**Subject: Palletizing robot for end-of-line cells**

Hello,

We build packing lines for feed, cement and drinks plants. We need a floor-standing, four-axis palletizing robot arm to put at the end of them, about 200 a year. It competes in the middle of the market, so cost matters, but a stopped line costs our customers more.

The arm must carry 130 kg, gripper included, at a reach of 2,735 mm from its turning axis to the tool's axis. The load must hang level everywhere, and stay where it is if the power fails. The arm serves pallets all round it, so it must turn ±180°. Its top speeds should be at least 160°/s for the swing and 300°/s for turning the load. It should return to a taught place within ±0.5 mm.

Our grippers bolt to an ISO 9409-1-125-6-M10 flange. They need air at up to 8 bar, 24 V and six signals, brought to the wrist without a hose package hung outside the waist.

Our own control cabinet, with drives and stop circuits, stands beside the robot and is fed with 380 V three-phase. All cables should leave the base at one place.

The halls are dusty and sometimes splashed, so we need IP54. Many floors are old: please keep the arm below 1,300 kg, and its base within 900 × 700 mm.

The swing and both arm movements need mechanical stops beyond their working ranges, in case the control fails. Whatever is damaged in a crash should be cheap and quick to replace.

How you build it, and who makes what, is up to you.

Regards,
Project engineering, packing lines

# The design

## What 130 kg at 2,735 mm asks

I split the reach into 400 mm from waist to shoulder, a 1,010 lower arm, a 1,105 forearm and 220 from wrist pivot to tool axis. These add up to 2,735.

- **Shoulder:** with both arms level, the payload asks 130 · 9.81 · 2.115 = 2.7 kN m, if the wrist is held level from the base, so that its 220 mm adds nothing here. With the arm's own weight I estimate 6.4 kN m.
- **Elbow:** the payload asks 130 · 9.81 · 1.105 = 1.4 kN m, and about 2.1 with wrist and forearm.
- **Waist:** the payload's inertia is 130 · 2.735² = 972 kg m².
- **Flange:** a 130 kg box of 0.8 × 0.6 m has 10.8 kg m².

## Layout: what was weighed

| Question | Chosen | Rejected, and why |
|---|---|---|
| Keeping the load level | Two parallelograms of links | A driven tilt axis. It holds 130 · 9.81 · 0.22 = 280 N m all the time. A drive like the flange's (16 kg) adds 340 N m at the shoulder |
| Helping the shoulder | Spring balancer | No help: 6.4 kN m exceeds the drive's 4.45. A counterweight 0.6 m behind the axis needs 3,600 / (9.81 · 0.6) = 610 kg and breaks the mass limit |
| Elbow drive | On the elbow axis | At the shoulder with a crank and push rod. That saves 65 · 9.81 · 1.01 = 640 N m, but adds a third long link and its pivots beside the rear link |
| Waist motor | Beside the axis, through spur gears | On the axis, where it blocks the way for the cables |
| Waist stop | Lever that swings aside | Fixed block. Block and dog take their own width out of the full circle |

## Links that hold the flange level

The rear link runs from the turntable to a rocker on the elbow axis, parallel to the lower arm. The upper link runs from the rocker to the wrist, parallel to the forearm. The rocker and wrist therefore never tilt, with or without power.

The upper link's pins lie 281 ahead of and 277 above elbow and wrist. That parallelogram folds flat with the forearm atan(277/281) = 44.6° above level, so the controller keeps the forearm between 25° above and 100° below.

Each link pivot has two 30 × 55 × 17 taper roller bearings. A ring ground to suit between their cones sets the preload and removes play.

## Balancer

Two nested springs sit in a barrel that swings on trunnions 740 behind the shoulder. The rod pulls a lug at 250 radius on the lower arm.

The wires are 19 and 14 mm, and the rates 24.5 + 12.6 = 37 N/mm. The force is 5 kN with the arm upright. After 269 mm of stroke it is 15 kN, at a lever of 242 mm: 3.6 kN m. The most that is left to the drive is about 3.5 kN m, near 45° of lean.

## Four drives

All four are bought servo motors with brakes on two-stage cycloidal reducers, whose main bearings also serve as the joints' bearings. Rated torque is motor torque × ratio × 0.8.

| Axis | Motor | Ratio | Rated / peak, N m | Against |
|---|---|---|---|---|
| Waist | 35 N m | 35.6 · 90/32 = 100 | 2,800 / 7,000 | 972 · 3 rad/s² = 2,900 for the payload alone |
| Shoulder | 35 N m | 159 | 4,450 / 11,100 | about 3,500 held |
| Elbow | 20 N m | 185 | 2,960 / 7,400 | about 2,100 held |
| Flange | 6 N m | 57 | 270 / 680 | 10.8 · 25 rad/s² = 270 |

The controller lowers waist acceleration at full reach. The shoulder's brake holds 44 · 159 = 7.0 kN m and the elbow's 25 · 185 = 4.6, both above the load.

## Stops that may be spoiled

At 182° either way, a screw head under the turntable swings a lever against one of two steel tubes. The tube flattens by 30 mm at an estimated 60 to 115 kN. With the brake that takes about 2.6 + 0.8 = 3.4 kJ, and one M5 screw frees the tube for replacement.

Shoulder and elbow meet polyurethane buffers. A rubber-sleeved post on the forearm meets the rocker, or the lower arm, before the upper link's parallelogram folds flat or that link meets the lower arm.

## Pieces, materials and processes

At 200 a year, sand-casting patterns pay for themselves. They also give hollow arms with 15 mm walls, which welding would build from many plates. Drawn faces mostly get 1° of draft, and machined faces about 3 mm of stock. Most cores leave through openings that later serve as reducer seats, bearing bores or covered windows.

| Pieces | Material | Process |
|---|---|---|
| Base, turntable, link bracket, lower arm, rocker, rear link, barrel, rod eye, stop lever | Ductile iron | Sand cast, machined |
| Forearm, upper link, wrist cradle | Aluminium A356 | Sand cast, milled |
| Stub shaft, stop post, trunnions | Ductile iron | Cast blank, turned all over |
| Link pins, spacers, wrist shaft and sleeve | 42CrMo4 | Turned |
| Tool flange, cable tube, end plate, piston, barrel cap, rear plug | C45 | Turned |
| Preload rings | C45 | Turned, ground |
| Waist pinion, centre gear | 16MnCr5 | Hobbed, case-hardened, seats ground |
| Piston rod, guide rod | Hardened shafting | Turned |
| Motor adapter | Aluminium 6061-T6 | Turned |
| Covers, connector and service plates | Steel DC01, 3 mm | Laser-cut |
| Crush tubes | Steel S235 | Sawn, drilled |
| Spring guides | Acetal | Turned |
| Springs | Spring steel | Coiled, ends ground |
| Stop sleeve; gasket | NBR; foam | Cut |
| Encoder board | FR4 | Etched, placed |

Forearm, upper link and wrist are aluminium because both the elbow and the shoulder carry them. Motors, reducers, bearings, seals, buffers and connectors are bought.

## Eleven lines through a turning waist

Eight motor cables, the air hose and the gripper's cable start at one plate on the base, and an earth lead at a boss behind it. They rise through a tube of 68 bore in the hollow waist reducer. Those for elbow and wrist climb inside the lower arm and leave along the elbow axis through the hollow stub shaft. The wrist's then run inside the forearm, and the elbow motor's outside it. Free loops take up the motion at elbow and wrist. The glands are split, so plugs pass before they close.

## Assembly and service

1. Join the waist reducer to the turntable, then both to the base, and add the waist motor.
2. Add the shoulder reducer and motor, the lower arm, then the forearm with its drive.
3. Fit stub shaft, rocker, stop post and wrist.
4. Pin the upper link, then add the link bracket and the rear link.
5. Hang the balancer, built under a press. Two jack screws in its floor take the spring load while the eye is pinned.
6. Draw in the harness, close its glands, fit the connector plate and the bottom cover, grease, and set zero with pins in the mastering holes.

The encoders' backup cell changes from outside, and each pivot on taper roller bearings has a grease nipple.

## Check against the brief

- **130 kg:** met on holding torque, with 3.5 of 4.45 kN m at the shoulder and 2.1 of 2.96 at the elbow. Stiffness and life are to be tested.
- **Reach 2,735 mm:** met, with the arm straight. For this the elbow's working range ends at 90°: an end at 85° would leave the arm bent by 5° and give 2,733. The mechanical stop lies at 97°. The harness has to be tested at 90°.
- **Level load:** met by geometry; its accuracy is to be tested.
- **Holding without power:** met. The brakes hold 7.0 kN m against 3.5 at the shoulder and 4.6 against 2.1 at the elbow; waist and flange turn about upright axes.
- **±180°:** met, with stops at 182°. The cables twist 180 / 0.56 = 321° a metre, and their grade allows 360.
- **Speeds:** met by the motors, 178 and 340°/s against 160 and 300. These are top speeds, which the controller lowers with load and reach. The motors allow 3,000 · 6 / 100 = 180 and 5,000 · 6 / 57 = 526°/s. The reducers' permitted speeds aren't shown: their maker must confirm 30 rpm at the waist and 57 at the flange before release.
- **±0.5 mm:** to be tested.
- **Flange:** met, six M10 threads on a 125 circle round an 80 bore.
- **Gripper services inside the waist, cables at one plate:** met. The air unions take 10 bar, and the socket's eight contacts carry 24 V and six signals.
- **380 V supply through your cabinet:** the motors are 400 V types, for drives on such a supply. Open until you answer: do your drives read our encoders and give 17 A rated and 42 A peak for waist and shoulder, 12 and 30 for the elbow, and 5 and 13 for the flange?
- **IP54:** seals and glands are provided; to be tested.
- **Below 1,300 kg:** met, 1,160.
- **Base within 900 × 700 mm:** met, 767 × 560.
- **Stops:** fitted, to be tested, but missed at full speed and reach. The waist's 3.4 kJ covers a full-speed swing with the lower arm upright. At full reach the payload alone would bring ½ · 972 · 3.11² = 4.7 kJ. The arm's stops take an overrun at jogging speed only. Before release, the waist's stop must take payload and arm together at full speed and reach, and the arm's stops must take full speed too. The forces on castings and links have to be worked out.
- **Cheap crash parts:** tubes, buffers and sleeve are replaceable; not costed. How quickly they change has to be tried.
- **Middle price:** not costed.

Two weak spots remain. The spring wires already bear about 650 and 710 MPa at full lean, so this barrel has no room for more help. With the arm upright they bear 200 and 270, and their fatigue life between these stresses has to be worked out before release.

The other is the rear link's upper pin. If the elbow drives at peak torque onto the post with the arm leaning 45° back, the rear link sees 7,400 / 0.19 = 39 kN. On its overhung pin that is 39 · 0.032 = 1.2 kN m, and the clamped joint opens at about 0.4. After such an event the pin and its screw must be replaced. If the screw breaks, the load tips: before release, this pin must be held at both ends, like the link's lower one, and room for the second ear found.

The model has none of the changes called for here yet: its waist stop still falls short at full speed and reach, its arm stops still take jogging speed only, and the rear link's upper pin is still held at one end.

design.py (build123d, millimetres) builds the pieces and their assembly, and ends with product, the parts list, where each made piece names the folder of its shop programs. Its other words: bodies: what moves as one, the first standing still; joins: how the copies of a body hold; joints: a tree, each at 0 in the pose drawn; stops: copies that meet at the end of a range; loops: pins that close a linkage; couples: gears, screws, belts and cables; followers: pushed along until they touch; springs: their two ends; cables: drawn only; order: each copy with the way it comes from, and how far; show: about six seconds of the product at work; stands: false if it is held, hung or bolted down; mounted: what a wall, door or bench holds; pushed: stays until it is moved on; carries: the load of its use; yearly: how many are made in a year; spec: the ratings, loads, sizes and flows of such a product; drives: what moves each axis; tools: tool points with their payload; unit: two parts of one bought reducer or screw. Part 1 of 5:

FILE: design.py
"""Four-axis palletizing robot: 130 kg payload, 2735 mm reach."""

import math
from collections import namedtuple
from functools import cache

from build123d import *


X, Y, Z = Vector(1, 0, 0), Vector(0, 1, 0), Vector(0, 0, 1)
DRAFT, STOCK, PRINT, LEAD = 1, 3, 18, 0.8  # sand draft, machining stock, core print, lead-in chamfer

# ---------------------------------------------------------------- skeleton
SHOULDER_X, SHOULDER_Z = 400, 715
LOWER_ARM, FOREARM, FOREARM_ANGLE = 1010, 1105, 3.4
WRIST_OFFSET, FLANGE_DROP = 220, 252
REAR_PIN, FRONT_PIN = Vector(-573, 0, 305), Vector(281, 0, 277)  # short sides of the two parallelograms
TRUNNION_BACK, CRANK, CRANK_ANGLE, BALANCER_Y = 740, 250, 185, 170


def polar(r, angle):
    return r * math.cos(math.radians(angle)), r * math.sin(math.radians(angle))


def side(r, angle):
    """A point in the arm's plane."""
    return X * polar(r, angle)[0] + Z * polar(r, angle)[1]


SHOULDER = Vector(SHOULDER_X, 0, SHOULDER_Z)
ELBOW = SHOULDER + Z * LOWER_ARM
WRIST = ELBOW + side(FOREARM, FOREARM_ANGLE)
TRUNNION = SHOULDER - X * TRUNNION_BACK
CRANK_PIN = side(CRANK, CRANK_ANGLE)
PULL = SHOULDER + CRANK_PIN - TRUNNION
BALANCER_ANGLE = math.degrees(math.atan2(PULL.Z, PULL.X))
AT_SHOULDER, AT_ELBOW, AT_WRIST = Pos(SHOULDER), Pos(ELBOW), Pos(WRIST)

# ---------------------------------------------------------------- bought drives
Bolts = namedtuple("Bolts", "n r d long grip start", defaults=[0])  # a circle of screws
Reducer = namedtuple("Reducer", "name d spigot carrier long nose flange seat bore outlet sleeve ratio kg case out port", defaults=[None])  # port: the gap between the carrier's screws that has the grease outlet
WAIST_REDUCER = Reducer("hollow cycloidal reducer size 320C, 35.6 to 1, 3136 N m, spigots h7", 440, 370, 320, 148, 30, 67, 102, 108, 80, 104, 35.6, 80, Bolts(16, 205, 12, 55, 35), Bolts(12, 132, 16, 55, 30), 3)
SHOULDER_REDUCER = Reducer("cycloidal reducer size 500N, 159 to 1, 4900 N m, spigots h7", 325, 284, 252, 137, 26, 46, 72, 60, 30, 56, 159, 57, Bolts(16, 152, 12, 45, 26), Bolts(12, 100, 16, 55, 28), 9)
ELBOW_REDUCER = Reducer("cycloidal reducer size 380N, 185 to 1, 3724 N m, spigots h7", 295, 255, 222, 131, 26, 46, 72, 50, 30, 46, 185, 44, Bolts(16, 137.5, 12, 45, 26), Bolts(10, 86, 16, 55, 28, 28), 4)
WRIST_REDUCER = Reducer("cycloidal reducer size 40E, 57 to 1, 412 N m, spigots h7", 190, 160, 130, 76, 2, 14, 36, 36, 20, 32, 57, 9.3, Bolts(8, 87.5, 8, 25, 13), Bolts(6, 28, 12, 45, 28))
Motor = namedtuple("Motor", "name square long flange scallop spigot shaft stub key tapped plug plugs plugs_back kg bolts")
LARGE_MOTOR = Motor("AC servo motor 180 frame, 400 V 5.5 kW, 35 N m, to 3000 rpm, with shaft seal, 24 V 44 N m brake, absolute encoder and thermal protector", 186, 326, 16, 42, 114.3, 35, 79, 10, 12, 24, ((28, 39), (-28, 29)), 26, 30, Bolts(4, 100, 12, 35, 16, 45))
ELBOW_MOTOR = Motor("AC servo motor 145 frame, 400 V 4.2 kW, 20 N m, to 3500 rpm, with shaft seal, 24 V 25 N m brake, absolute encoder and thermal protector", 145, 350, 14, 32, 110, 28, 60, 8, 10, 25, ((28, 36), (-10, 24)), 30, 21, Bolts(4, 82.5, 10, 30, 14, 45))
WRIST_MOTOR = Motor("AC servo motor 100 frame, 400 V 1.8 kW, 6 N m, to 5000 rpm, with shaft seal, 24 V 8 N m brake, absolute encoder and thermal protector", 102, 250, 10, 22, 95, 19, 40, 6, 6, 22, ((15, 26), (-15, 26)), 56, 7, Bolts(4, 57.5, 6, 25, 10, 45))
CORD, GROOVE = 3, 2.3  # the O-ring on each case
FACE_CORD, FACE_GROOVE, FACE_GROOVE_WIDE = 2, 1.5, 2.8  # the O-ring under each motor and on the cable tube
DOWEL_D, DOWEL_SLOT, SLOT_DEEP = 10, 12, 14  # a register centres each carrier, and its dowel only clocks it, in a radial slot
OUTLET_CAP = 6  # width of the sealing caps in the carriers
PORT_D, PORT_RING, WAIST_CHANNEL, ARM_CHANNEL = 8, 18, 14, 9  # the grease outlet in a carrier, its O-ring, and how far under it the channel to the plug lies
# Mastering holes: at zero one pin passes both holes of the shoulder, and a two-pin gauge enters both of the waist, of the elbow and of the flange
ZERO_D, ZERO_DEEP, WAIST_ZERO, ELBOW_ZERO, FLANGE_ZERO = 8, 10, (78.75, 253, 288), (215, 70), (101.25, -155)  # angle, and places along the axis
SPIGOT_HIGH, SHAFT_SHOULDER, SLEEVE_END, KEY_LONG, KEY_HIGH = 4, 9, 12, 0.55, 3

# ---------------------------------------------------------------- pivots
Bearing = namedtuple("Bearing", "name bore d wide cup seal seal_wide grams shoulder ring cage")  # DIN 5418: the bore beside the cup, the largest ring against the cone's small face, and the room that the cage wants outside that
LINK_BEARING = Bearing("32006", 30, 55, 17, 13, 40, 7, 170, 49, 35, 3)
WRIST_BEARING = Bearing("32008", 40, 68, 19, 14.5, 50, 8, 270, 62, 46, 4)
ROCKER_BEARING = Bearing("32013", 65, 100, 23, 17.5, 80, 10, 620, 93, 72, 4)
PIN_GAP, EYE_WIDE, EYE_SHOULDER, SPACER, PIN_PILOT = 2, 60, 10, 10, 12
PIN_SPAN = SPACER + 2 * LINK_BEARING.wide + EYE_SHOULDER  # from the fixed face to the pin's head
Pin = namedtuple("Pin", "head seat recess d long")  # its head, the screw's seat and recess in that, and the screw
OVERHUNG, FORKED = Pin(25, 12, 20, 12, 100), Pin(33, 9, 18, 10, 90)
# An overhung pin's M12 10.9 is tightened to 50 kN: its spacer lifts at 400 N m, and the upper link puts 260 on it with the forearm at its highest
NEAR_EAR, EAR_GAP, FORK_SPAN = 42, 3, 87
FIT, PLAY, PRESS = 0.02, 0.12, 0.05  # off each sliding shaft; off each large turned spigot (e8); off each outer ring's seat (P7)
# Each pivot is greased behind its far seal; the near seal is turned lip outward, so that the old grease leaves there after passing both bearings
NIPPLE_D, NIPPLE_THREAD, NIPPLE_DUCT, NIPPLE_Y = 6, 5.5, 4, PIN_SPAN - 1.5  # DIN 71412 A; its place in an eye, from the fixed face
NIPPLE_ANGLES = {"bracket": 230, "rod eye": 0, "rear link": -20, "rocker tip": 0, "upper link": -90, "rocker hub": 200, "wrist": 90}
REAR_Y, CRANK_Y, HORN_Y, BLOCK_Y = 302, BALANCER_Y - EYE_WIDE / 2 - PIN_GAP, 132, 192  # the fixed face of each pin

# ---------------------------------------------------------------- buffers and lifting threads
BUFFER_D, BUFFER_HIGH, BUFFER_STUD = 40, 20, (8, 23)  # screwed to each lug that stops shoulder or elbow
BUFFER_Y, BUFFER_ROOM = 66, 42  # their plane, and where the lugs are cut back for them
FRONT_BUFFER, BACK_BUFFER, ELBOW_BUFFER = (243, -40.7), (228, 155.3), (208, 150.5)  # radius and angle of each one's face
LIFT_D, LIFT_THREAD, LIFT_BOSS = 16, 30, 40  # for an eye bolt DIN 580, 700 kg, in turntable, lower arm and forearm

# ---------------------------------------------------------------- base
BASE_R, BASE_TOP, BASE_PARTING = 252, 269, 12
FOOT_X, FOOT_Y, FOOT_LOBE, FOOT_TOP, FOOT_WAIST, FOOT_RELIEF = 308, 280, 75, 51, 262, 151
ANCHORS, FOOT_PAD = ((270, 178), (218, 238)), (146, 240, 53, 60)
PAD_THREAD, FLOOR_DOWEL = (20, 40), (244, 208, 16, 25)  # the four pads take fork pockets or swivel eyes, which lift the folded robot; two dowels locate it on the floor
BOX_BACK, BOX_FRONT, BOX_HALF, BOX_TOP, BOX_WALL = -459, -322, 152, 230, 18
NECK = ((-330, 138), (-268, 138), (-255, 163), (-190, 176))
STOP_BLOCK, STOP_TOP, BOX_BOSS, RIB_THICK, RIB_TOP = ((-360, 62), (-298, 112), (-277, 112), (-277, 128), (-360, 128)), 303, (-398, 53, 273), 19, 206
MARK_PAD, ZERO_TICK = (32, 2.5, 264), (3, 14)  # the side ribs run up into a pad with the waist's zero tick: width, height above the drum, top; width and length
SHELF_TOP, BASE_ROOM, BASE_WELL, COVER_Z, BOX_CEILING = 170, 212, 226, 20, BOX_TOP - 32
WELL_DRAINS, WELL_DRAIN_Z = (60, 120), 182  # the well is drained below the reducer's seal
LEVER_AT, LEVER_HUB, LEVER_WIDE, LEVER_FOOT, LEVER_NOSE = Vector(-350, 0, 236), 18, 28, 96, (40, 110)  # the trailing stop between the two blocks
LEVER_PARTING, LEVER_TOP, LEVER_SCREW = 38, 66, (20, 50, 16, 22)  # its shoulder screw: shoulder and thread
# The lever flattens a steel tube against either block: 30 mm at 60 to 115 kN, over 10 degrees of the waist. With the brake that takes 3.4 kJ, a loaded swing at full speed with the lower arm upright, but not at full reach,
# and the dog bears 100 kN of the 176 that would shear it. A flattened tube is replaced
CRUSH_AT, CRUSH_D, CRUSH_WALL, CRUSH_LONG, CRUSH_SEAT = Vector(-306, 72, 260), 60.3, 12.5, 42, 61
CRUSH_WAY, CRUSH_LEDGE, CRUSH_SCREW = 128, 26, (5, 55)  # toward its block, where one screw holds it on a ledge
PLATE_X, PLATE_Z, PLATE_WIDE, PLATE_HIGH, SHEET = -430, 118, 256, 178, 3
WINDOW_WIDE, WINDOW_HIGH, GASKET_WIDE, GASKET_HIGH, GASKET_THICK, GASKET_RECESS = 200, 132, 219, 147, 3, 2
BOTTOM_D, BOTTOM_BOLTS = 474, Bolts(8, 226, 6, 12, SHEET, 22.5)
PLATE_SCREWS = [(y, z) for y in (-118, 0, 118) for z in (-80, 80)]
POWER_AT, POWER_HOLE, POWER_FLANGE, POWER_SCREWS, POWER_BACK = (-28, -45), (112, 35, 2), (140, 43, 5), (130, 32), 16  # bulkhead housing size 24B
Fitting = namedtuple("Fitting", "d flange front long")  # round and held by a nut: its thread, its flange, and how far it stands out and in
SIGNAL_SOCKET, TOOL_SOCKET, AIR_UNION, CELL_HOLDER = Fitting(25, 32, 20, 16), Fitting(16, 20, 12, 16), Fitting(16, 20, 14, 16), Fitting(25, 32, 8, 56)
SIGNAL_AT, TOOL_AT, AIR_AT, CELL_AT, FITTING_PLAY, FITTING_PITCH = (72, -45), (-15, -6), (-50, -6), (35, -5), 0.5, 1.5
CELL_D, CELL_LONG, CELL_CAP, CELL_CONTACT = 14.5, 50.5, (18, 6), 1.5  # IEC size AA; the thread of the holder's cap, and the room for each contact spring
BOARD_WIDE, BOARD_HIGH, BOARD_Z, BOARD_THICK, STANDOFF = 150, 54, 37, 1.6, 15
BOARD_HOLES = [(y, z) for y in (-70, 70) for z in (-22, 22)]
BOARD_PLUGS, BOARD_ROW, BOARD_INLET, BOARD_CELL = (-51, -17, 17, 51), 14, (38, -12), (-30, -12)
TUBE_D, TUBE_BORE, TUBE_COLLAR, TUBE_LAND, TUBE_STEP, TUBE_TOP = 80, 68, 90, 84, 6, 420
BOX_FACE = 4 - BASE_R  # the drum's wall inside the box
EARTH_AT, EARTH_BOSS, LUG_THICK, LUG_LONG = (85, -6, 14), 24, 1, 21  # a faced boss at each side of the box's window

# ---------------------------------------------------------------- harness
BUSH_D, BUSH_LONG, PASSAGE_Z, TRUNK_Y = TUBE_D + 8, 14, 80, 9
# Diameter, and place in the waist's hollow: (axis, power) for the motors, then the gripper's two lines and the lower arm's earth
HARNESS = {(1, True): (14, -8, -14), (2, True): (14, 8, -14), (3, True): (12, 0, 17.5), (4, True): (9, -8, 5), (1, False): (7, -19, -4), (2, False): (7, 19, -4), (3, False): (7, 10.5, 12.5), (4, False): (7, 1.5, 7),
           "air": (8, -1, -1.5), "tool": (6, 7.5, 2), "earth": (5, -9.5, 14)}
FORE_LINES = [(4, True), (4, False), "air", "tool"]
ARM_LINES = [(3, True), (3, False), *FORE_LINES]
TRUNK_MIDDLE, FORE_MIDDLE, WAIST_BEND, TRUNK_BEND, FORE_BEND = (0, TRUNK_Y), (-0.75, 3.5), 49, 42, 32  # the middle of each bundle, and the radius of its bends
TRUNK_ANGLE, TRUNK_CLIP, TRUNK_CLIP_AT, ELBOW_CLIP, ELBOW_CLIP_AT = 62, 30, 197, 20, (385, 64, -70)
CLIP_WIDE, CLIP_TAB = 15, 10
TRUNK_GLAND, FORE_GLAND, GLAND_HEAD, GLAND_THREAD = 40, 32, 20, 14  # threads to EN 60423, 1.5 pitch
ARM_RUN_Y, ELBOW_LOOP_Y, WRIST_LOOP_Y, WRIST_BEND = 175, 455, 230, 70  # the bundle's plane in the lower arm, and how far out its two free loops stand

# ---------------------------------------------------------------- turntable and bracket
SKIRT_R, SKIRT_Z = 224, SHELF_TOP + WAIST_REDUCER.seat
RIM_R, RIM_Z, RIM_THICK, DRUM_R, DECK_Z, DECK_THICK, HUB_TOP = 297, 341, 16, 249, 428, 28, 440
LUG_WIDE, LUG_INNER, LUG_Z = 73, 245, 306
DOG_R, DOG_Z, DOG_BOSS, DOG_SCREW = 266, 305, 36, (20, 30)  # each lug takes a screw whose head meets the trailing stop; the front one is fitted
RIM_HOLE, DECK_PAD = (278, -16, 10), (62, 104, -50, -8, 5)
MODULE, WHEEL_TEETH, PINION_TEETH, BACKLASH, MOTOR_ANGLE = 2.5, 90, 32, 0.08, 259.5
WAIST_MOTOR = Vector(*polar(MODULE * (WHEEL_TEETH + PINION_TEETH) / 2, MOTOR_ANGLE), 512)
PEDESTAL_R, PEDESTAL_PLATE, PEDESTAL_THICK = 91, 193, 19
WHEEL_Z, WHEEL_WIDE, WHEEL_BORE, SUN_FLANGE, WHEEL_BOLTS = 343, 25, 84, 166, Bolts(6, 73, 8, 35, 22)  # the screws pass beside the bearing, which is pressed on first
WHEEL_BEARING, WHEEL_BEARING_Z, WHEEL_JOURNAL = (100, 125, 13), 385, 100.03  # 61820 on an m6 journal; its outer ring stands still to the load and slides into an H7 seat
WHEEL_RELIEF = (118, 1.5)  # the turntable bears on the outer ring alone
PINION_Z, PINION_WIDE, PINION_SHOULDER, PINION_HUB = 341, 29, 62, 54
PINION_BEARING, PINION_BEARING_Z, PINION_JOURNAL, CIRCLIP = (55, 90, 18), 401, 55.02, (52, 2, 2.15)  # 6011 on an m6 journal; DIN 471: groove, ring and groove's width
CHEEK_THICK, CHEEK_NOSE = 36, 79
CHEEK_TOP = ((-372, 787), (-52, 888), (420, 906))
WINDOW = ((-196, 800, 30), (-17, 840, 900), (178, 862, 32), (140, 718, 30), (-148, 718, 25))
ARCH = ((-143, DECK_Z), (-120, 640, 30), (-20, 690, 60), (66, 645, 30), (116, DECK_Z))
CHEEK_PADS = (((-219, 681), (-169, 681)), ((-169, 589), (-169, 534)), ((-250, 497), (-250, 466)), ((-219, 461), (-169, 461)), ((147, 566), (147, 521)), ((137, 481), (137, 455)))
HOUSING_R, HOUSING_NEAR, HOUSING_FAR, RECESS_D, SHOULDER_MOTOR_Y = 188, -70, 84, 350, -50
RIB_BLOCK = ((209, 404), (209, 700), (400, 700), (510, 560), (327, 425, 25), (327, 404))
RIB_FAR, RIB_BLEND = 78, 16  # the wall behind the ribs takes the waist's torque to the shoulder, and runs into the deck in a radius
RIB_POCKETS = (((229, DECK_Z, 6), (229, 618, 8), (278, 566, 6), (278, DECK_Z, 6)), ((300, 430, 3), (300, 551, 8), (347, 533, 5), (347, 466, 5)), ((369, 478, 3), (369, 526, 6), (424, 521, 7)))
PLATFORM, PLATFORM_THICK = ((100, -226), (328, -72, 12), (328, 104, 12), (100, 226)), 31
ZERO_TAB, ZERO_R = ((-37, 180), (-18, 266, 4), (18, 266, 4), (37, 180)), 255
STOP_HORN = ((30, -175), (53, -204), (115, -217, 150), (181, -206, 20), (208, -178, 3), (130, -112))
BACK_STOP, CHEEK_BLEND = ((178, 0), (249, 0), (243, 34), (165, 60)), 16  # outward, and back from its buffer's seat; behind the cheek, it meets the arm's back lug
DECK_LIFTS = (224, (50, 150, 210, 310))  # radius and angles
PAD_X, PAD_Y, PAD_WALL = (-190, 130), 312, 44  # the bracket's seat, and its wall, which keeps the screws' holes blind to the grease
BRACKET_THICK, BRACKET_APEX = 30, 48
BRACKET_RIGHT = ((-128, 1037), (-69, 884), (0, 725, 300), (70, 620, 200), (PAD_X[1], 440, 100), (PAD_X[1], 348, 12))
BRACKET_LEFT = ((PAD_X[0], 348, 12), (PAD_X[0], 430, 60), (-395, 660), (-412, 745), (-322, 918, 900), (-209, 1052))
BRACKET_SCREWS, BRACKET_DOWELS = [(x, z) for x in (-150, -30, 90) for z in (368, 404)], ((-90, 386), (30, 386))
TRUNNION_D, TRUNNION_THICK, TRUNNION_SPAN, TRUNNION_SEAT, TRUNNION_BOLTS = 152, 8, 172, 50, Bolts(4, 62, 6, 20, 8)

# ---------------------------------------------------------------- lower arm
ARM_NEAR, ARM_FAR, CARRIER_Y, FOOT_R, HEAD_R, ARM_WALL = 90, 240, 112, 183, 173, 15
ARM_MID = (ARM_NEAR + ARM_FAR) / 2
ARM_ROWS = [(z, half, ARM_NEAR + 4, ARM_FAR - 4, 24) for z, half in ((60, 160), (170, 134), (280, 116), (390, 104), (500, 98), (610, 99), (720, 106), (830, 119), (940, 140))]
CRANK_R, LUG_Y, BOLT_LAND = 56, 50, 20
BACK_LUG = ((-89, 254, 4), (-70, 205, 4), (-43, 211, 4), (-43, 236, 4), (22, 240, 4), (23, 271, 4), (-35, 270, 150))
FRONT_LUG = ((83, 264, 4), (66, 206, 4), (128, 175, 4), (159, 221, 4))
ELBOW_STOP, ELBOW_STOP_Y = ((-105, -242, 4), (-74, -177, 4), (-37, -222, 8), (-22, -248, 8), (-31, -261, 6)), 54
FOOT_OPENING, FOOT_COVER, FOOT_BOLTS = 238, 284, Bolts(6, 131, 6, 12, SHEET)
STUB_D, STUB_PILOT, STUB_Y, STUB_BOLTS = 270, 214, 226, Bolts(8, 121, 10, 30, 14, 22.5)
HEAD_SHIFT, HEAD_TOP, ARM_EARTH = (7, 240), 164, 135  # the head stands off the elbow's axis, away from where the upper link comes down; a flat on top for the eye bolt

# ---------------------------------------------------------------- forearm
HUB_R, HUB_RING, FORE_WALL, HUB_RECESS, ELBOW_MOTOR_Y, NOSE_HALF = 186, 182, 15, 262, -70, 65
FORE_ROWS = ((228, 138, -95, 55, 26), (338, 117, -89, 56, 25), (448, 103, -83, 57, 24), (558, 91, -78, 58, 23), (668, 83, -73, 59, 22), (778, 78, -69, 60, 21), (888, 76, -66, 61, 20), (998, 78, -63, 61, 19), (FOREARM, 82, -61, 61, 18))
HUB_TAB = ((-86, -150), (-88, -225, 4), (-59, -231, 4), (-22, -168))
HUB_LUG = ((-150, 75), (-202, 118, 4), (-187, 144, 4), (-100, 146))
FORE_PADS = (((264, 39), (307, 65), 32, -96), ((503, 28), (503, -25), 36, -85))
SQUARE_PAD, NOSE_PAD = (801, 2, 62, 68, -73), (26, 57)
# A post on the far face carries a rubber sleeve. It meets the rocker's edge going up, and the rocker's tail or the lower arm going down
POST_AT, POST_D, POST_END, POST_WALL, POST_RECESS = Vector(275, 60, 5), 61, 340, 26, 5
POST_FLANGE, POST_ROOT, POST_BOLTS = 128, 70, Bolts(6, 50, 12, 40, 16)
STOP_SLEEVE, STOP_SLEEVE_Y = (60, 80, 184), 116  # bore, outside and length; it is stretched over the post
FORE_LIFT, NOSE_BOSS = (170, -25), 18  # the eye bolt stands over the centre of mass, with drive 3 fitted; the grease nipple's boss
FORE_WINDOWS, FORE_WINDOW, FORE_COVER, FORE_COVER_Y = (430, 900), (116, 60, 20), (156, 100, 11), 65  # they carry the long core, and give a hand room for the harness
FORE_COVER_SCREWS = [(x, z) for x in (-68, 68) for z in (-40, 40)]

# ---------------------------------------------------------------- rocker and links
ROCKER_NEAR, ROCKER_BOSS, ROCKER_HUB, ROCKER_RIM, ROCKER_WEB = 256, 46, 80, 12, 18
ROCKER_TOP = ((-553, 343), (-151, 158, 1030), (262, 316))
ROCKER_TAIL, TAIL_THICK = ((-75, 0), (-120, -190, 80), (-112, -294, 8), (-91, -294, 7), (-78, -218, 30), (50, -40), (20, 20)), 32  # behind the lower arm
ROCKER_SEAT_Y, ROCKER_END, END_BORE, END_THICK = 270, 338, 62, 14
STUB_NUT, STUB_THREAD, STUB_TIP = (80, 11), (60, 2), 354  # lock nut DIN 981 KM12; the harness leaves through the shaft
STUB_END = ROCKER_SEAT_Y + 2 * ROCKER_BEARING.wide + EYE_SHOULDER
STUB_LONG = STUB_END - STUB_Y - 0.5  # short of the end plate, which clamps the cones
REAR_WIDE, REAR_THICK, REAR_GROOVE, FORK_THROAT, FORK_SHOULDER = 81, 44, 49, 78, (85, 106)
EYE_R, UPPER_DEEP, UPPER_THICK, BLOCK_R, BLOCK_THICK = 44, 70, 36, 49, 52
CLAMP_HOLES = [(x, z) for x in (361, 392) for z in (11, 24)]

# ---------------------------------------------------------------- wrist
CRADLE_HALF, CRADLE_GAP, CRADLE_WALL, CRADLE_Z, CRADLE_FLOOR, PIVOT_R = 108, 68, 12, -141, -116, 57
CRADLE_SIDE = ((28, 49.6), (340, -122), (340, CRADLE_Z - STOCK), (109, CRADLE_Z - STOCK), (-32, -47.1))
NOSE_RIM = (-13, 0.56)  # height on the centre plane, and rise toward the horn
HORN_NEAR, HORN_FAR, HORN_R = 82, 112, 60
RIM_BLEND = (25, 1)  # the fillet between rim and horn: its radius, and how deep in the horn it ends
LEG_FAR, LEG_SLOPE = 124, (150, 190)  # the horn's far face rises between these two places to a thicker front leg, which takes the link's pull into the rim
HORN = ((5, 20), (30, 96), (164, 227, 900), (235, 315.5), (339.5, 264), (318, 176, 600), (291, 42), (262, -100), (100, -100))
HORN_WINDOW = ((207, 190, 30), (262, 140, 20), (250, -22, 15), (92, 62, 28))
CRADLE_PAD = ((97, -97), (122, -117), 32)
NOSE_RIB = (-50, -120, -72, 12)  # angle, from, to, width
SERVICE_AT, SERVICE_PLATE, SERVICE_SCREWS, SERVICE_PORTS = (239, 70), (94, 80, 6), ((35, -25), (35, 25)), {"air": (-21, -20), "tool": (-21, 20)}  # the gripper's outlets, behind the motor
WRIST_INLET, INLET_BOSS = Vector(112, 114, -55), 52  # a gland in the far ear grips the wrist's loop
CAP_D, CAP_THICK, CAP_Y = 104, 6, 110
CAP_FLOAT, SLEEVE_BOLTS = 0.5, Bolts(4, 39, 6, 20, CAP_THICK, 45)  # the far cap is screwed to its ear, the near one stands clear
ADAPTER_D, ADAPTER_BOSS, ADAPTER_Z, WRIST_MOTOR_Z, ADAPTER_BOLTS = 210, 170, -168, -105, Bolts(8, 94, 8, 40, 27, 22.5)
WRIST_OUT_Z = ADAPTER_Z - WRIST_REDUCER.seat
FLANGE_STEPS, FLANGE_RECESS, FLANGE_BOLTS = ((190, 17), (150, 32), (160, 48)), 80, Bolts(6, 62.5, 10, 0, 0)  # ISO 9409-1-125-6-M10
FLANGE_PILOT, PILOT_GROOVE, FLANGE_DOWEL = 12, 6, 48

# ---------------------------------------------------------------- balancer, measured along it from the trunnions
BARREL_D, BARREL_BORE, BARREL_BACK, BARREL_FLOOR, BARREL_FRONT, BARREL_BOSS = 206, 186, -312, -286, 356, 124
BARREL_FLANGE, CAP_SEAT, CAP_BOLTS = 230, 32, Bolts(8, 104, 10, 35, 18, 22.5)  # the cap's seat is bored right through the cast throat
PLUG_D, PLUG_PILOT, PLUG_THICK, PLUG_BOLTS = 84, 50, 7, Bolts(4, 33.5, 6, 16, 7, 45)
ROD_D, ROD_BORE, ROD_THREAD, ROD_TIP, GUIDE_D, GUIDE_END, GUIDE_SEAT = 45, 26, (36, 2), 36, 25, 90, 26
ROD_FLATS, SPANNER_HOLES = (41, 392, 24), (55, 10)  # both ends of the rod are tightened to 430 N m, by these flats and the piston's two holes
PISTON_D, PISTON_BACK, PISTON_THICK, EYE_SHANK = 180, -278, 12, 84
SPRING_BACK, SPRING_FRONT = PISTON_BACK + PISTON_THICK, BARREL_FRONT - 8
GUIDE_SPIGOT, GUIDE_FLANGE, GUIDE_LONG, SPRING_PLAY = 80, 6, 145, 2  # a guide at each end: its flange centres the outer spring, its nose the inner
# 37 N/mm together: 5 kN with the arm upright and 15 at full lean. The outer wire bears 200 to 650 MPa and the inner 270 to 710; a pallet's 60 degrees take half of that swing
Spring = namedtuple("Spring", "outer wire coils free fitted")
OUTER_SPRING, INNER_SPRING = Spring(180, 19, 13, 730, SPRING_FRONT - SPRING_BACK), Spring(134, 14, 18, 770, SPRING_FRONT - SPRING_BACK - 2 * GUIDE_FLANGE)
ROD_BUSH, GUIDE_BUSH, TRUNNION_BUSH = (ROD_D, 50, 30), (GUIDE_D, 28, 20), (40, 44, 20)
ROD_BACK, ROD_FRONT = PISTON_BACK + 4, round(PULL.length) - EYE_SHANK + ROD_TIP


# ================================================================ modelling helpers
def facing(at, way, x=None):
    return Plane(at, x or (Y if abs(way.X) > 0.99 else X if abs(way.X) < 0.01 else Y), way)


def rod(at, way, d, long):
    return Solid.make_cylinder(d / 2, long, facing(at, way))


def xz(point, y=0):
    return Vector(point[0], y, point[1])


def flat(point):
    return point.X, point.Z


def outline(*corners):
    """A polygon; a third number rounds that corner."""
    area = sum(a[0] * b[1] - b[0] * a[1] for a, b in zip(corners, corners[1:] + corners[:1]))
    corners, ends, edges = corners[:: 1 if area > 0 else -1], [], []
    for before, corner, after in zip(corners[-1:] + corners[:-1], corners, corners[1:] + corners[:1]):
        p = Vector(*corner[:2])
        a, b = ((Vector(*c[:2]) - p).normalized() for c in (before, after))
        r, half = corner[2] if len(corner) > 2 else 0, math.radians(a.get_angle(b)) / 2
        ends.append((p + a * (r / math.tan(half)), p + b * (r / math.tan(half))) if r else (p, p))
        if r:
            edges.append(Edge.make_three_point_arc(ends[-1][0], p + (a + b).normalized() * (r / math.sin(half) - r), ends[-1][1]))
    lines = [Edge.make_line(a[1], b[0]) for a, b in zip(ends, ends[1:] + ends[:1])]
    face = Face(Wire(lines + edges))
    return Sketch([face if face.normal_at().Z > 0 else -face])


def disc(r, at=(0, 0)):
    return Sketch([Face(Wire.make_circle(r, Plane((*at, 0))))])


def oblong(a, b, wide):
    with BuildSketch() as sketch:
        SlotCenterPoint(((a[0] + b[0]) / 2, (a[1] + b[1]) / 2), b, wide)
    return sketch.sketch


def pad(x0, x1, y0, y1, r):
    return outline((x0, y0, r), (x1, y0, r), (x1, y1, r), (x0, y1, r))


def cove(at, r, back):
    """The fill of an inside corner between a wall on the left and a floor; it reaches so far back into both."""
    x, y = at
    return outline((x - back, y - back), (x + r + 1, y - back), (x + r + 1, y), (x, y, r), (x, y + r + 1), (x - back, y + r + 1))


def post(sketch, z0, z1, r=0, draft=DRAFT):
    """A sketch drawn from z0 to z1 with draft, its far edge rounded."""
    with BuildPart() as part:
        extrude(sketch, abs(z1 - z0), dir=Z, taper=draft)
        if r:
            fillet(part.faces().sort_by(Axis.Z)[-1].edges(), r)
    return Pos(0, 0, z0) * (part.part if z1 > z0 else part.part.mirror(Plane.XY))


def boss(sketch, y0, y1, r=0, draft=DRAFT):
    """The same across the arm: the sketch is a side view."""
    return Rot(90, 0, 0) * post(sketch, -y0, -y1, r, draft)


def slab(sketch, y0, y1, r=0, parting=None, draft=DRAFT):
    """A side view, drawn both ways from its parting."""
    parting = (y0 + y1) / 2 if parting is None else parting
    return boss(sketch, parting, y0, r, draft) + boss(sketch, parting, y1, r, draft)


def corners_of(profile):
    """A turned profile as (radius, z) corners: its chamfers cut, its radii kept as a third number."""
    points, out = [Vector(c[0] / 2, c[1]) for c in profile], []
    for k, (p, corner) in enumerate(zip(points, profile)):
        size = corner[2] if len(corner) > 2 else 0
        ends = [p + (q - p).normalized() * size for q in (points[k - 1], points[(k + 1) % len(points)])]
        out += [(q.X, q.Y) for q in ends] if size > 0 else [(p.X, p.Y, -size) if size else (p.X, p.Y)]
    return out


@cache
def turned(*profile):
    """(diameter, z) corners turned about z; a third number chamfers that corner, a negative one rounds it."""
    with BuildPart() as part:
        revolve(Plane.XZ * outline(*corners_of(profile)), Axis.Z)
    return part.part


def ring(bore, d, z0, z1):
    return turned((bore, z0), (d, z0), (d, z1), (bore, z1))


def section(row, parting, wall=0, whole=True):
    """An arm's section at x: half its depth, its near and far face, its edge radius; drafted from the parting."""
    x, half, y0, y1, r = row
    half, y0, y1, r, lean = half - wall, y0 + wall, y1 - wall, max(r - wall, 8), math.tan(math.radians(DRAFT))
    top = [(y0, half - lean * (parting - y0), r), (parting, half), (y1, half - lean * (y1 - parting), r)]
    rest = [(c[0], -c[1], *c[2:]) for c in top[::-1]] if whole else [(y1, 0), (y0, 0)]
    return Plane.YZ.offset(x) * outline(*top, *rest).face()


def beam(rows, parting, wall=0):
    return Solid.make_loft([section(row, parting, wall).outer_wire() for row in rows])


def nose(row, parting, wall=0):
    return Solid.revolve(section(row, parting, wall, False), 180, Axis((row[0], 0, 0), Y))


def circle(plane, bolts):
    return [plane.from_local_coords(polar(bolts.r, bolts.start + 360 * k / bolts.n)) for k in range(bolts.n)]


# A milled round seat: its floor, the way it opens, diameter, depth, the rough hole before, the floor's inner edge, whether it fits, its mouth's height
Seat = namedtuple("Seat", "at way d deep rough inner fit mouth", defaults=[0, None, False, None])
Land = namedtuple("Land", "at way long wide deep")  # a milled flat
Slot = namedtuple("Slot", "at way along d long deep")  # for a dowel of diameter d
Drilling = namedtuple("Drilling", "at way d deep thread pitch ream sink", defaults=[0, 0, False, 0])
PITCH = {3: 0.5, 4: 0.7, 5: 0.8, 6: 1, 8: 1.25, 10: 1.5, 12: 1.75, 16: 2, 20: 2.5}
TAP_DRILL = {3: 2.5, 4: 3.3, 5: 4.2, 6: 5, 8: 6.8, 10: 8.5, 12: 10.2, 16: 14, 20: 17.5}
CLEAR = {3: 3.4, 4: 4.5, 5: 5.5, 6: 6.6, 8: 9, 10: 11, 12: 13.5, 16: 17.5, 20: 22}
LAND_CORNER = 11


def faced(at, way, d, inner=0):
    return Seat(at, way, d, STOCK + 1, d, inner)


def bored(at, way, d, deep, rough, inner=None):
    return Seat(at, way, d, deep, rough, inner, True, deep)


def tapped(at, way, d, thread, pitch=None):
    pitch = pitch or PITCH[d]
    return Drilling(at, way, d, thread + math.ceil(3 * pitch), thread, pitch)


def threads_for(plane, bolts, wall=0):
    """Tapped holes into a face that looks along the plane's z; through it, if the wall's thickness is given."""
    pitch = PITCH[bolts.d]
    return [tapped(at, -plane.z_dir, bolts.d, math.ceil(wall + 2 * pitch if wall else bolts.long - bolts.grip + 1.5 * pitch) + 1) for at in circle(plane, bolts)]


def holes_for(plane, bolts, sunk=False):
    return [Drilling(at, -plane.z_dir, CLEAR[bolts.d], bolts.grip + 2, sink=2.24 * bolts.d + 0.2 if sunk else 0) for at in circle(plane, bolts)]


def tap_drill(hole):
    return TAP_DRILL[hole.d] if hole.pitch == PITCH.get(hole.d) else hole.d - hole.pitch


def cutter(feature):
    """What a seat, a flat, a slot or a drilling takes away."""
    f, place = feature, facing(feature.at, feature.way).location
    if isinstance(f, Land):
        return place * post(pad(-f.long / 2, f.long / 2, -f.wide / 2, f.wide / 2, LAND_CORNER), 0, f.deep, draft=0)
    if isinstance(f, Slot):
        half = (f.long - f.d) / 2
        return facing(f.at, f.way, f.along).location * post(oblong((-half, 0), (half, 0), f.d), 0, f.deep, draft=0)
    if isinstance(f, Seat):
        mouth = [(f.d, f.mouth - LEAD), (f.d + 2 * LEAD, f.mouth)] if f.mouth else [(f.d, f.deep)]
        return place * turned((0, 0), (f.d, 0), *mouth, (0, f.deep))
    core = tap_drill(f) if f.thread else f.d
    mouth = [(f.sink, 0), (f.d, (f.sink - f.d) / 2)] if f.sink else [(f.d, 0)]
    step = [(f.d, f.thread), (core, f.thread)] if f.thread else []
    return place * turned((0, -1), (mouth[0][0], -1), *mouth, *step, (core, f.deep), (0, f.deep + 0.3 * core))


def machined(blank, seats, holes=()):
    with BuildPart() as part:
        add(blank)
        for features in (seats, holes):
            if features:
                add([cutter(feature) for feature in features], mode=Mode.SUBTRACT)
    return part.part


def core_through(at, d, y0, y1):
    """A round core across the arm, with a print at each end."""
    return rod(xz(flat(at), y0 - PRINT), Y, d, y1 - y0 + 2 * PRINT)


def bearing_seats(at, bearing, y0, y1, core, boss_d, inner_faces):
    """Both faces of an eye, a seat from each for a cup and a seal, and the shoulder's bore, which centres the preload ring."""
    seats = [seat for y, way, floor in ((y0, -Y, inner_faces[0]), (y1, Y, inner_faces[1]))
             for seat in (faced(xz(flat(at), y), way, boss_d + 6, core), bored(xz(flat(at), floor), way, bearing.d - PRESS, abs(y - floor), core))]
    return [*seats, Seat(xz(flat(at), inner_faces[0] - 1), Y, bearing.shoulder, inner_faces[1] - inner_faces[0] + 1, core)]


EYE_CORE = 45


def eye_seats(at, face_y, boss_d, far=None):
    floor = face_y + SPACER + LINK_BEARING.wide
    return bearing_seats(at, LINK_BEARING, face_y + PIN_GAP, far or face_y + PIN_GAP + EYE_WIDE, EYE_CORE, boss_d, (floor, floor + EYE_SHOULDER))


def pin_seats(at, face_y, boss_d):
    return [faced(xz(flat(at), face_y), Y, boss_d + 6), bored(xz(flat(at), face_y - PIN_PILOT), Y, LINK_BEARING.bore, PIN_PILOT, 0)]


def fork_seats(at, face_y, boss_d):
    ear = 2 * PIN_GAP + EYE_WIDE - 1
    return [faced(xz(flat(at), face_y + FORK_SPAN), Y, boss_d + 6), bored(xz(flat(at), face_y + ear), Y, LINK_BEARING.seal, FORK_SPAN - ear, 0), *pin_seats(at, face_y, LINK_BEARING.seal - 7)]


def pin_thread(at, face_y, pin=OVERHUNG):
    return tapped(xz(flat(at), face_y - PIN_PILOT), -Y, pin.d, pin.long - PIN_SPAN - pin.seat - PIN_PILOT + 3)


def motor_seats(mount, motor, deep):
    """The spigot's bore, and round its mouth the O-ring's recess."""
    way, core = mount.z_dir, motor.spigot - 6
    return [Seat(mount.origin - way * deep, way, motor.spigot, deep, core, fit=True), Seat(mount.origin - way * FACE_GROOVE, way, motor.spigot + 2 * FACE_GROOVE_WIDE, FACE_GROOVE, core)]


def clip_screw(plane, bore):
    return plane.from_local_coords((0, bore / 2 + CLIP_TAB))


def fork_gap(sketch, at, face_y, parting):
    """The core between two ears; it leaves a low boss for the spacer."""
    return slab(sketch, face_y - EAR_GAP, face_y + 2 * PIN_GAP + EYE_WIDE + 1, parting=parting) - rod(xz(flat(at), face_y - 10), Y, LINK_BEARING.seal - 3, 10 + STOCK)


def dowel_place(plane, bolts):
    return gap_place(plane, bolts, 0)


def dowel_circle(r):
    return r.out._replace(r=FLANGE_DOWEL) if r is WRIST_REDUCER else r.out


def dowel_hole(plane, bolts):
    return Drilling(dowel_place(plane, bolts), -plane.z_dir, DOWEL_D, 16, ream=True)


def dowel_slot(out, r):
    at = dowel_place(out, dowel_circle(r))
    return Slot(at - out.z_dir * SLOT_DEEP, out.z_dir, (at - out.origin).normalized(), DOWEL_D, DOWEL_SLOT, SLOT_DEEP)


def grease_hole(at, way, deep):
    return Drilling(at, way, 10, deep, 12, 1)


def nipple_holes(name, centre, y, rim, bearing=LINK_BEARING):
    """A grease nipple's thread, and the duct from it into the room behind the far seal."""
    out, wall = side(1, NIPPLE_ANGLES[name]), math.floor(rim - bearing.d / 2)
    at = xz(flat(centre), y) + out * rim
    return [Drilling(at, -out, NIPPLE_D, wall - 5, 8, PITCH[NIPPLE_D]), Drilling(at, -out, NIPPLE_DUCT, wall + 2)]


def eye_nipple(name, centre, face_y):
    return nipple_holes(name, centre, face_y + NIPPLE_Y, drafted(EYE_R, NIPPLE_Y - PIN_GAP - EYE_WIDE / 2))


def lifting_thread(at):
    return tapped(at, -Z, LIFT_D, LIFT_THREAD)


def behind(buffer, way, corners=((0, 0), (400, 0), (400, 400), (0, 400))):
    """A side view, measured outward and back from a buffer's seat; way is 1 where the buffer looks anticlockwise."""
    return outline(*[flat(side(r, buffer[1]) + side(BUFFER_HIGH + back, buffer[1] - 90 * way)) for r, back in corners])


def buffer_seat(centre, buffer, way, draft=0):
    """On a lug's face, which leans by its draft."""
    look, lean = side(1, buffer[1] + 90 * way), math.tan(math.radians(draft))
    return facing(centre + side(*buffer) + Y * BUFFER_Y - look * (BUFFER_HIGH + lean * BUFFER_Y), look + Y * lean, side(1, buffer[1]))


def buffer_thread(seat, more=3):
    return tapped(seat.origin, -seat.z_dir, BUFFER_STUD[0], BUFFER_STUD[1] + more)


def gap_angle(bolts, gap):
    """On a circle of screws, midway between two."""
    return bolts.start + 360 * (gap + 0.5) / bolts.n


def gap_place(plane, bolts, gap):
    return plane.from_local_coords(polar(bolts.r, gap_angle(bolts, gap)))


def port_seat(out, r):
    """The recess of the O-ring round a carrier's grease outlet."""
    return Seat(gap_place(out, r.out, r.port) - out.z_dir * FACE_GROOVE, out.z_dir, PORT_RING + 2 * FACE_GROOVE_WIDE, FACE_GROOVE)


def port_holes(out, r, under, rim):
    """From a carrier's grease outlet into the casting, and from there out to a plug at its rim."""
    at = gap_place(out, r.out, r.port)
    way = (at - out.origin).normalized()
    return [grease_hole(out.origin - out.z_dir * under + way * rim, -way, math.ceil(rim - r.out.r) + 4), Drilling(at, -out.z_dir, PORT_D, under)]


def zero_hole(centre, way, r, deep=ZERO_DEEP):
    return Drilling(centre + way * r, -way, ZERO_D, deep, ream=True)


def level(angle):
    return Vector(*polar(1, angle))


def drafted(r, far):
    """A casting's radius so far from its parting."""
    return r - abs(far) * math.tan(math.radians(DRAFT))


def plate_outline(size, at=(0, 0)):
    return pad(at[0] - size[0] / 2, at[0] + size[0] / 2, at[1] - size[1] / 2, at[1] + size[1] / 2, size[2])


def turned_over(plane, by=0):
    """The same points, seen from the other side."""
    return Plane(plane.origin + plane.z_dir * by, plane.x_dir, -plane.z_dir)


# Output faces of the reducers and flange faces of the motors, each in the frame of the link that carries it
WAIST_OUT = Plane((0, 0, SHELF_TOP), X, Z)
ARM_OUT = Plane((0, CARRIER_Y, 0), X, -Y)
SHOULDER_OUT = Plane(SHOULDER + Y * CARRIER_Y, X, -Y)
HEAD_OUT = Plane((0, CARRIER_Y, LOWER_ARM), X, -Y)
WRIST_OUT = Plane((0, 0, WRIST_OUT_Z), X, Z)
WAIST_MOUNT = Plane(WAIST_MOTOR, X, Z)
SHOULDER_MOUNT = Plane(SHOULDER + Y * SHOULDER_MOTOR_Y, -X, -Y)
ELBOW_MOUNT = Plane((0, ELBOW_MOTOR_Y, 0), -Z, -Y)
WRIST_MOUNT = Plane((0, 0, WRIST_MOTOR_Z), -Y, Z)
PLATE = Plane((PLATE_X, 0, PLATE_Z), Y, X)
PASSAGE = Plane((BOX_FACE, 0, PASSAGE_Z), Z, -X)
EARTHS = [Plane(PLATE.from_local_coords((s * EARTH_AT[0], *EARTH_AT[1:])), Z, -X) for s in (-1, 1)]
TRUNK_WAY = Vector(*polar(1, TRUNK_ANGLE))
TRUNK_SEAT, ELBOW_SEAT = Plane(Vector(0, TRUNK_Y, DECK_Z) + TRUNK_WAY * TRUNK_CLIP_AT, TRUNK_WAY, Z), Plane(ELBOW_CLIP_AT, -Z, Y)  # the cable clips
POST_FACE, POST_SEAT = Plane(POST_AT, X, Y), Plane((POST_AT.X, POST_END, 0), -X, Y)
TURNTABLE_BUFFERS, FOREARM_BUFFER = [buffer_seat(SHOULDER, FRONT_BUFFER, 1), buffer_seat(SHOULDER, BACK_BUFFER, -1)], buffer_seat(Vector(), ELBOW_BUFFER, 1, DRAFT)


# ================================================================ base
def both_sides(points):
    return (*points, *[(p[0], -p[1], *p[2:]) for p in points[::-1]])


CRUSH_HOLE = (CRUSH_D - CRUSH_WALL) / 2
CRUSH_PLACES = [Plane((CRUSH_AT.X, s * CRUSH_AT.Y, CRUSH_AT.Z), level(s * CRUSH_WAY), Z) for s in (-1, 1)]
CRUSH_SCREWS = [place.from_local_coords((CRUSH_HOLE, 0)) for place in CRUSH_PLACES]
LEVER_REACH = Vector(CRUSH_AT.X - LEVER_AT.X, CRUSH_AT.Y)
LEVER_SWING = round(LEVER_REACH.get_angle(X) - math.degrees(math.asin((CRUSH_D + LEVER_WIDE) / 2 / LEVER_REACH.length)), 1)

@cache
def base_skin():
    lobe_x, lobe_y = FOOT_X - FOOT_LOBE, FOOT_Y - FOOT_LOBE
    bars = [oblong((-lobe_x, y), (lobe_x, y), 2 * FOOT_LOBE) for y in (-lobe_y, lobe_y)]
    corners = [(s, t) for s in (-1, 1) for t in (-1, 1)]
    pad_x, pad_y, pad_wide, pad_top = FOOT_PAD
    rib = post(pad(BASE_R - 20, FOOT_Y, -RIB_THICK / 2 - 1.5, RIB_THICK / 2 + 1.5, 1), 30, RIB_TOP) & slab(outline((230, 20), (FOOT_Y - 2, 20), (FOOT_Y - 2, FOOT_TOP), (BASE_R + 3, RIB_TOP - 2, 3), (230, RIB_TOP - 1)), -20, 20, draft=0)
    with BuildPart() as part:
        add(post(disc(BASE_R), BASE_PARTING, BASE_TOP, 4))
        add([post(bar, BASE_PARTING, FOOT_TOP, 6) for bar in bars])
        add([post(bars[t > 0] & pad(s * FOOT_RELIEF, s * 400, -400, 400, 1), BASE_PARTING, -STOCK) for s, t in corners])
        add([post(pad(s * (pad_x - pad_wide / 2), s * (pad_x + pad_wide / 2), t * (pad_y - 50), t * (FOOT_Y - 2), 5), FOOT_TOP - 10, pad_top, 2) for s, t in corners])
        flanks = outline((-pad_wide / 2 - 9, FOOT_TOP - 3), (pad_wide / 2 + 9, FOOT_TOP - 3), (pad_wide / 2 - 3, pad_top - 0.5), (3 - pad_wide / 2, pad_top - 0.5))
        add([Pos(s * pad_x, 0) * boss(flanks, t * (pad_y - 45), t * (FOOT_Y - 7), draft=0) for s, t in corners])
        add([Rot(0, 0, 90) * rib, Rot(0, 0, -90) * rib, post(pad(200, FOOT_WAIST + 5, -60, 60, 10), BASE_PARTING, 150, 6)])
        add(post(pad(BOX_BACK, BOX_FRONT, -BOX_HALF, BOX_HALF, 9), BASE_PARTING, BOX_TOP - 8, 6))
        add(post(pad(BOX_BACK + 5, -225, -112, 112, 14), BOX_TOP - 25, BOX_TOP, 10))
        add(Solid.make_loft([(Pos(0, 0, BOX_TOP - drop) * pad(BOX_BACK + x, BOX_FRONT - 10, y - BOX_HALF, BOX_HALF - y, 6)).wire() for drop, x, y in ((9, 9, 9), (0.5, 16, 42))]))  # the box's roof slopes to its sides
        wide, proud, top = MARK_PAD
        mark = post(pad(BASE_R - 20, BASE_R + proud, -wide / 2, wide / 2, 7), 30, top, 1.5) - post(pad(drafted(BASE_R, top) + 1, FOOT_Y, -ZERO_TICK[0] / 2, ZERO_TICK[0] / 2, 1), top - ZERO_TICK[1], BASE_TOP, draft=-DRAFT)
        add([Rot(0, 0, a) * mark for a in (-90, 90)])
        add(post(outline(*both_sides((NECK[0], (*NECK[1], 20), (*NECK[2], 20), (*NECK[3], 8)))), BASE_PARTING, BOX_TOP - 16, 5))
        add([post(outline(*[(x, s * y, 7) for x, y in STOP_BLOCK]), BOX_TOP - 22, STOP_TOP, 5) for s in (-1, 1)] + [post(disc(BOX_BOSS[1] / 2, (BOX_BOSS[0], 0)), BOX_TOP - 5, BOX_BOSS[2], 2)])
        add([post(disc(CRUSH_LEDGE / 2, (at.X, at.Y)), BOX_TOP - 5, CRUSH_AT.Z + STOCK) for at in CRUSH_SCREWS])
        add(post(disc(LEVER_HUB, (LEVER_AT.X, 0)), BOX_TOP - 5, LEVER_AT.Z + STOCK))
        blend = turned((2 * BASE_R - 20, BOX_TOP - 20), (2 * BASE_R + 44, BOX_TOP - 20), (2 * BASE_R + 4, BOX_TOP - 2), (2 * BASE_R - 12, BASE_TOP - 12), (2 * BASE_R - 20, BASE_TOP - 12))
        add(blend & post(outline(*both_sides(((-300, 60), (-250, 150), (-198, 163)))), BOX_TOP - 30, BASE_TOP, draft=0))  # the neck runs up into the drum
    return part.part


@cache
def base_room():
    under, floor = SHELF_TOP - WAIST_REDUCER.out.grip, BASE_PARTING + BOX_WALL
    with BuildPart() as part:
        add(turned((0, -30), (2 * BASE_ROOM, -30), (2 * BASE_ROOM, under + 4, -10), (310, under + 4), (304, under - STOCK), (TUBE_BORE + 4, under - STOCK), (TUBE_BORE + 4, SHELF_TOP + STOCK),
                   (WAIST_REDUCER.carrier - 6, SHELF_TOP + STOCK), (WAIST_REDUCER.carrier - 6, SHELF_TOP + 8), (2 * BASE_WELL, SHELF_TOP + 8, -10), (2 * BASE_WELL, BASE_TOP + 5), (2 * BASE_WELL - 2, BASE_TOP + 30), (0, BASE_TOP + 30)))
        inside = outline(*both_sides(((PLATE_X + BOX_WALL, 132, 8), (-338, 132), (-330, 120), (-256, 120), (-243, 146), (-190, 156)))) - disc(-BOX_FACE)
        add(post(inside, floor, BOX_CEILING, draft=0))
        add(rod(Vector(BOX_FACE - 20, 0, PASSAGE_Z), X, BUSH_D, 80))
        add(PLATE.location * post(pad(-WINDOW_WIDE / 2, WINDOW_WIDE / 2, -WINDOW_HIGH / 2, WINDOW_HIGH / 2, 10), -20, BOX_WALL + 5, draft=0))
        add(PLATE.location * post(pad(-PLATE_WIDE / 2 - 1, PLATE_WIDE / 2 + 1, -PLATE_HIGH / 2 - 1, PLATE_HIGH / 2 + 1, LAND_CORNER), -STOCK, -50, draft=0))
        y, z, deep = EARTH_AT
        add([PLATE.location * post(oblong((s * y, z), (s * (BOX_HALF - 15), z), EARTH_BOSS), deep - STOCK, deep + 24, draft=0) for s in (-1, 1)], mode=Mode.SUBTRACT)
    return part.part


BASE_SEATS = [
    *[Land(Vector(s * (FOOT_X + FOOT_RELIEF) / 2, t * (FOOT_Y - FOOT_LOBE), 0), -Z, FOOT_X - FOOT_RELIEF + 12, 2 * FOOT_LOBE + 12, STOCK + 1) for s in (-1, 1) for t in (-1, 1)],
    Seat(Z * COVER_Z, -Z, BOTTOM_D + 2, COVER_Z, 2 * BASE_ROOM),
    faced(Z * (SHELF_TOP - WAIST_REDUCER.out.grip), -Z, 314, TUBE_BORE),
    bored(Z * SHELF_TOP, Z, WAIST_REDUCER.carrier, 8, WAIST_REDUCER.carrier - 6, TUBE_BORE),
    bored(Z * (SHELF_TOP - TUBE_STEP), Z, TUBE_COLLAR, TUBE_STEP, TUBE_BORE + 4),
    Land(PLATE.origin, -X, PLATE_WIDE + 6, PLATE_HIGH + 6, PLATE_X - BOX_BACK + 1),
    Land(PLATE.origin + X * GASKET_RECESS, -X, GASKET_WIDE + 1, GASKET_HIGH + 1, GASKET_RECESS),
    *[Seat(earth.origin, -X, EARTH_BOSS + 4, STOCK + 1) for earth in EARTHS],
    port_seat(WAIST_OUT, WAIST_REDUCER), dowel_slot(WAIST_OUT, WAIST_REDUCER), faced(LEVER_AT, Z, 2 * LEVER_HUB + 4),
    *[Seat(place.origin, Z, CRUSH_SEAT, STOP_TOP - CRUSH_AT.Z + 1, CRUSH_SEAT - 9, 20) for place in CRUSH_PLACES],
]
WAIST_PORT = port_holes(WAIST_OUT, WAIST_REDUCER, WAIST_CHANNEL, drafted(BASE_R, SHELF_TOP - WAIST_CHANNEL - BASE_PARTING))
BASE_HOLES = [
    *[Drilling(Vector(s * x, t * y, FOOT_TOP), -Z, CLEAR[20], FOOT_TOP + 2) for x, y in ANCHORS for s in (-1, 1) for t in (-1, 1)],
    *[tapped(Vector(s * FOOT_PAD[0], t * FOOT_PAD[1], FOOT_PAD[3]), -Z, *PAD_THREAD)._replace(deep=FOOT_PAD[3] + 3) for s in (-1, 1) for t in (-1, 1)],
    *[Drilling(Vector(*FLOOR_DOWEL[:2]) * s, Z, *FLOOR_DOWEL[2:], ream=True) for s in (-1, 1)],
    *[tapped(at, -Z, CRUSH_SCREW[0], CRUSH_SCREW[1] - CRUSH_LONG + 3) for at in CRUSH_SCREWS],
    *holes_for(WAIST_OUT, WAIST_REDUCER.out),
    *threads_for(Plane(Z * COVER_Z, X, -Z), BOTTOM_BOLTS),
    *[tapped(PLATE.from_local_coords(at), X, 6, 12) for at in PLATE_SCREWS], *[tapped(earth.origin, X, 6, 14) for earth in EARTHS],
    *WAIST_PORT, tapped(LEVER_AT, -Z, LEVER_SCREW[2], LEVER_SCREW[3] + 4)._replace(deep=42), zero_hole(Z * WAIST_ZERO[1], level(WAIST_ZERO[0]), drafted(BASE_R, WAIST_ZERO[1] - BASE_PARTING)),
    *[Drilling(Z * WELL_DRAIN_Z + level(a) * drafted(BASE_R, WELL_DRAIN_Z - BASE_PARTING), -level(a), 10, 38) for a in WELL_DRAINS],
]


def make_base():
    return machined(base_skin() - base_room(), BASE_SEATS, BASE_HOLES)


LEVER_HIGH = LEVER_SCREW[1] - 0.3


@cache
def lever_skin():
    half = LEVER_WIDE / 2
    with BuildPart() as part:
        add(post(disc(LEVER_HUB), LEVER_PARTING, -STOCK))
        add(post(disc(LEVER_HUB), LEVER_PARTING, LEVER_HIGH + STOCK))
        add(post(pad(0, LEVER_FOOT, -half, half, 6), LEVER_PARTING, 2, 3))
        add(post(pad(0, LEVER_NOSE[0] + 10, -half, half, 6), LEVER_PARTING, LEVER_HIGH - 2, 3))
        add(post(pad(*LEVER_NOSE, -half, half, 6), LEVER_PARTING, LEVER_TOP, 3))
    return part.part


LEVER_SEATS = [faced(Vector(), -Z, 2 * LEVER_HUB + 4), faced(Z * LEVER_HIGH, Z, 2 * LEVER_HUB + 4)]
LEVER_HOLES = [Drilling(Z * LEVER_HIGH, -Z, LEVER_SCREW[0], LEVER_SCREW[1] + 4, ream=True)]


def make_stop_lever():
    """The waist's dog swings it against a crush tube, at 182 degrees either way."""
    return machined(lever_skin(), LEVER_SEATS, LEVER_HOLES)


CRUSH_HOLES = [Drilling(Vector(CRUSH_HOLE, 0, CRUSH_LONG), -Z, CLEAR[CRUSH_SCREW[0]], CRUSH_LONG + 2)]


@cache
def make_crush_tube():
    return machined(ring(CRUSH_D - 2 * CRUSH_WALL, CRUSH_D, 0, CRUSH_LONG), [], CRUSH_HOLES)


def plate(sketch, holes):
    with BuildPart() as part:
        with BuildSketch():
            add(sketch)
            for at, d in holes:
                with Locations(at):
                    Circle(d / 2, mode=Mode.SUBTRACT)
        extrude(amount=SHEET)
    return part.part


def sheet_holes(bolts):
    return [((at.X, at.Y), CLEAR[bolts.d]) for at in circle(Plane.XY, bolts)]


BOTTOM_HOLES = sheet_holes(BOTTOM_BOLTS)
FOOT_COVER_HOLES = [*sheet_holes(FOOT_BOLTS), ((0, 0), TRUNK_GLAND + FITTING_PLAY)]
FITTINGS = ((SIGNAL_AT, SIGNAL_SOCKET), (CELL_AT, CELL_HOLDER), (TOOL_AT, TOOL_SOCKET), (AIR_AT, AIR_UNION))
PLATE_HOLES = [*[(at, CLEAR[6]) for at in PLATE_SCREWS], *[(at, f.d + FITTING_PLAY) for at, f in FITTINGS], *[((y, BOARD_Z + z), CLEAR[3]) for y, z in BOARD_HOLES]]
POWER_PLACES = [(POWER_AT[0] + s * POWER_SCREWS[0] / 2, POWER_AT[1] + t * POWER_SCREWS[1] / 2) for s in (-1, 1) for t in (-1, 1)]
PLATE_THREADS = [tapped(Vector(*at, SHEET), -Z, 4, SHEET + 2) for at in POWER_PLACES]


def make_bottom_cover():
    return plate(disc(BOTTOM_D / 2), BOTTOM_HOLES)


def make_connector_plate():
    return machined(plate(plate_outline((PLATE_WIDE, PLATE_HIGH, LAND_CORNER)) - plate_outline(POWER_HOLE, POWER_AT), PLATE_HOLES), [], PLATE_THREADS)


def make_plate_gasket():
    with BuildPart() as part:
        with BuildSketch():
            RectangleRounded(GASKET_WIDE, GASKET_HIGH, LAND_CORNER)
            RectangleRounded(WINDOW_WIDE, WINDOW_HIGH, LAND_CORNER, mode=Mode.SUBTRACT)
        extrude(amount=GASKET_THICK)
    return part.part


def make_encoder_board():
    with BuildPart() as part:
        with BuildSketch():
            Rectangle(BOARD_WIDE, BOARD_HIGH)
            with Locations(*BOARD_HOLES):
                Circle(3.2 / 2, mode=Mode.SUBTRACT)
        extrude(amount=BOARD_THICK)
    return part.part


TUBE_LONG = TUBE_TOP - SHELF_TOP
CABLE_TUBE = ((TUBE_BORE, -TUBE_STEP, 1), (TUBE_COLLAR - FIT, -TUBE_STEP, 0.5), (TUBE_COLLAR - FIT, -FACE_GROOVE), (TUBE_LAND, -FACE_GROOVE), (TUBE_LAND, 0),
              (TUBE_D - FIT, 0), (TUBE_D - FIT, TUBE_LONG, 1.5), (TUBE_BORE, TUBE_LONG, 1))
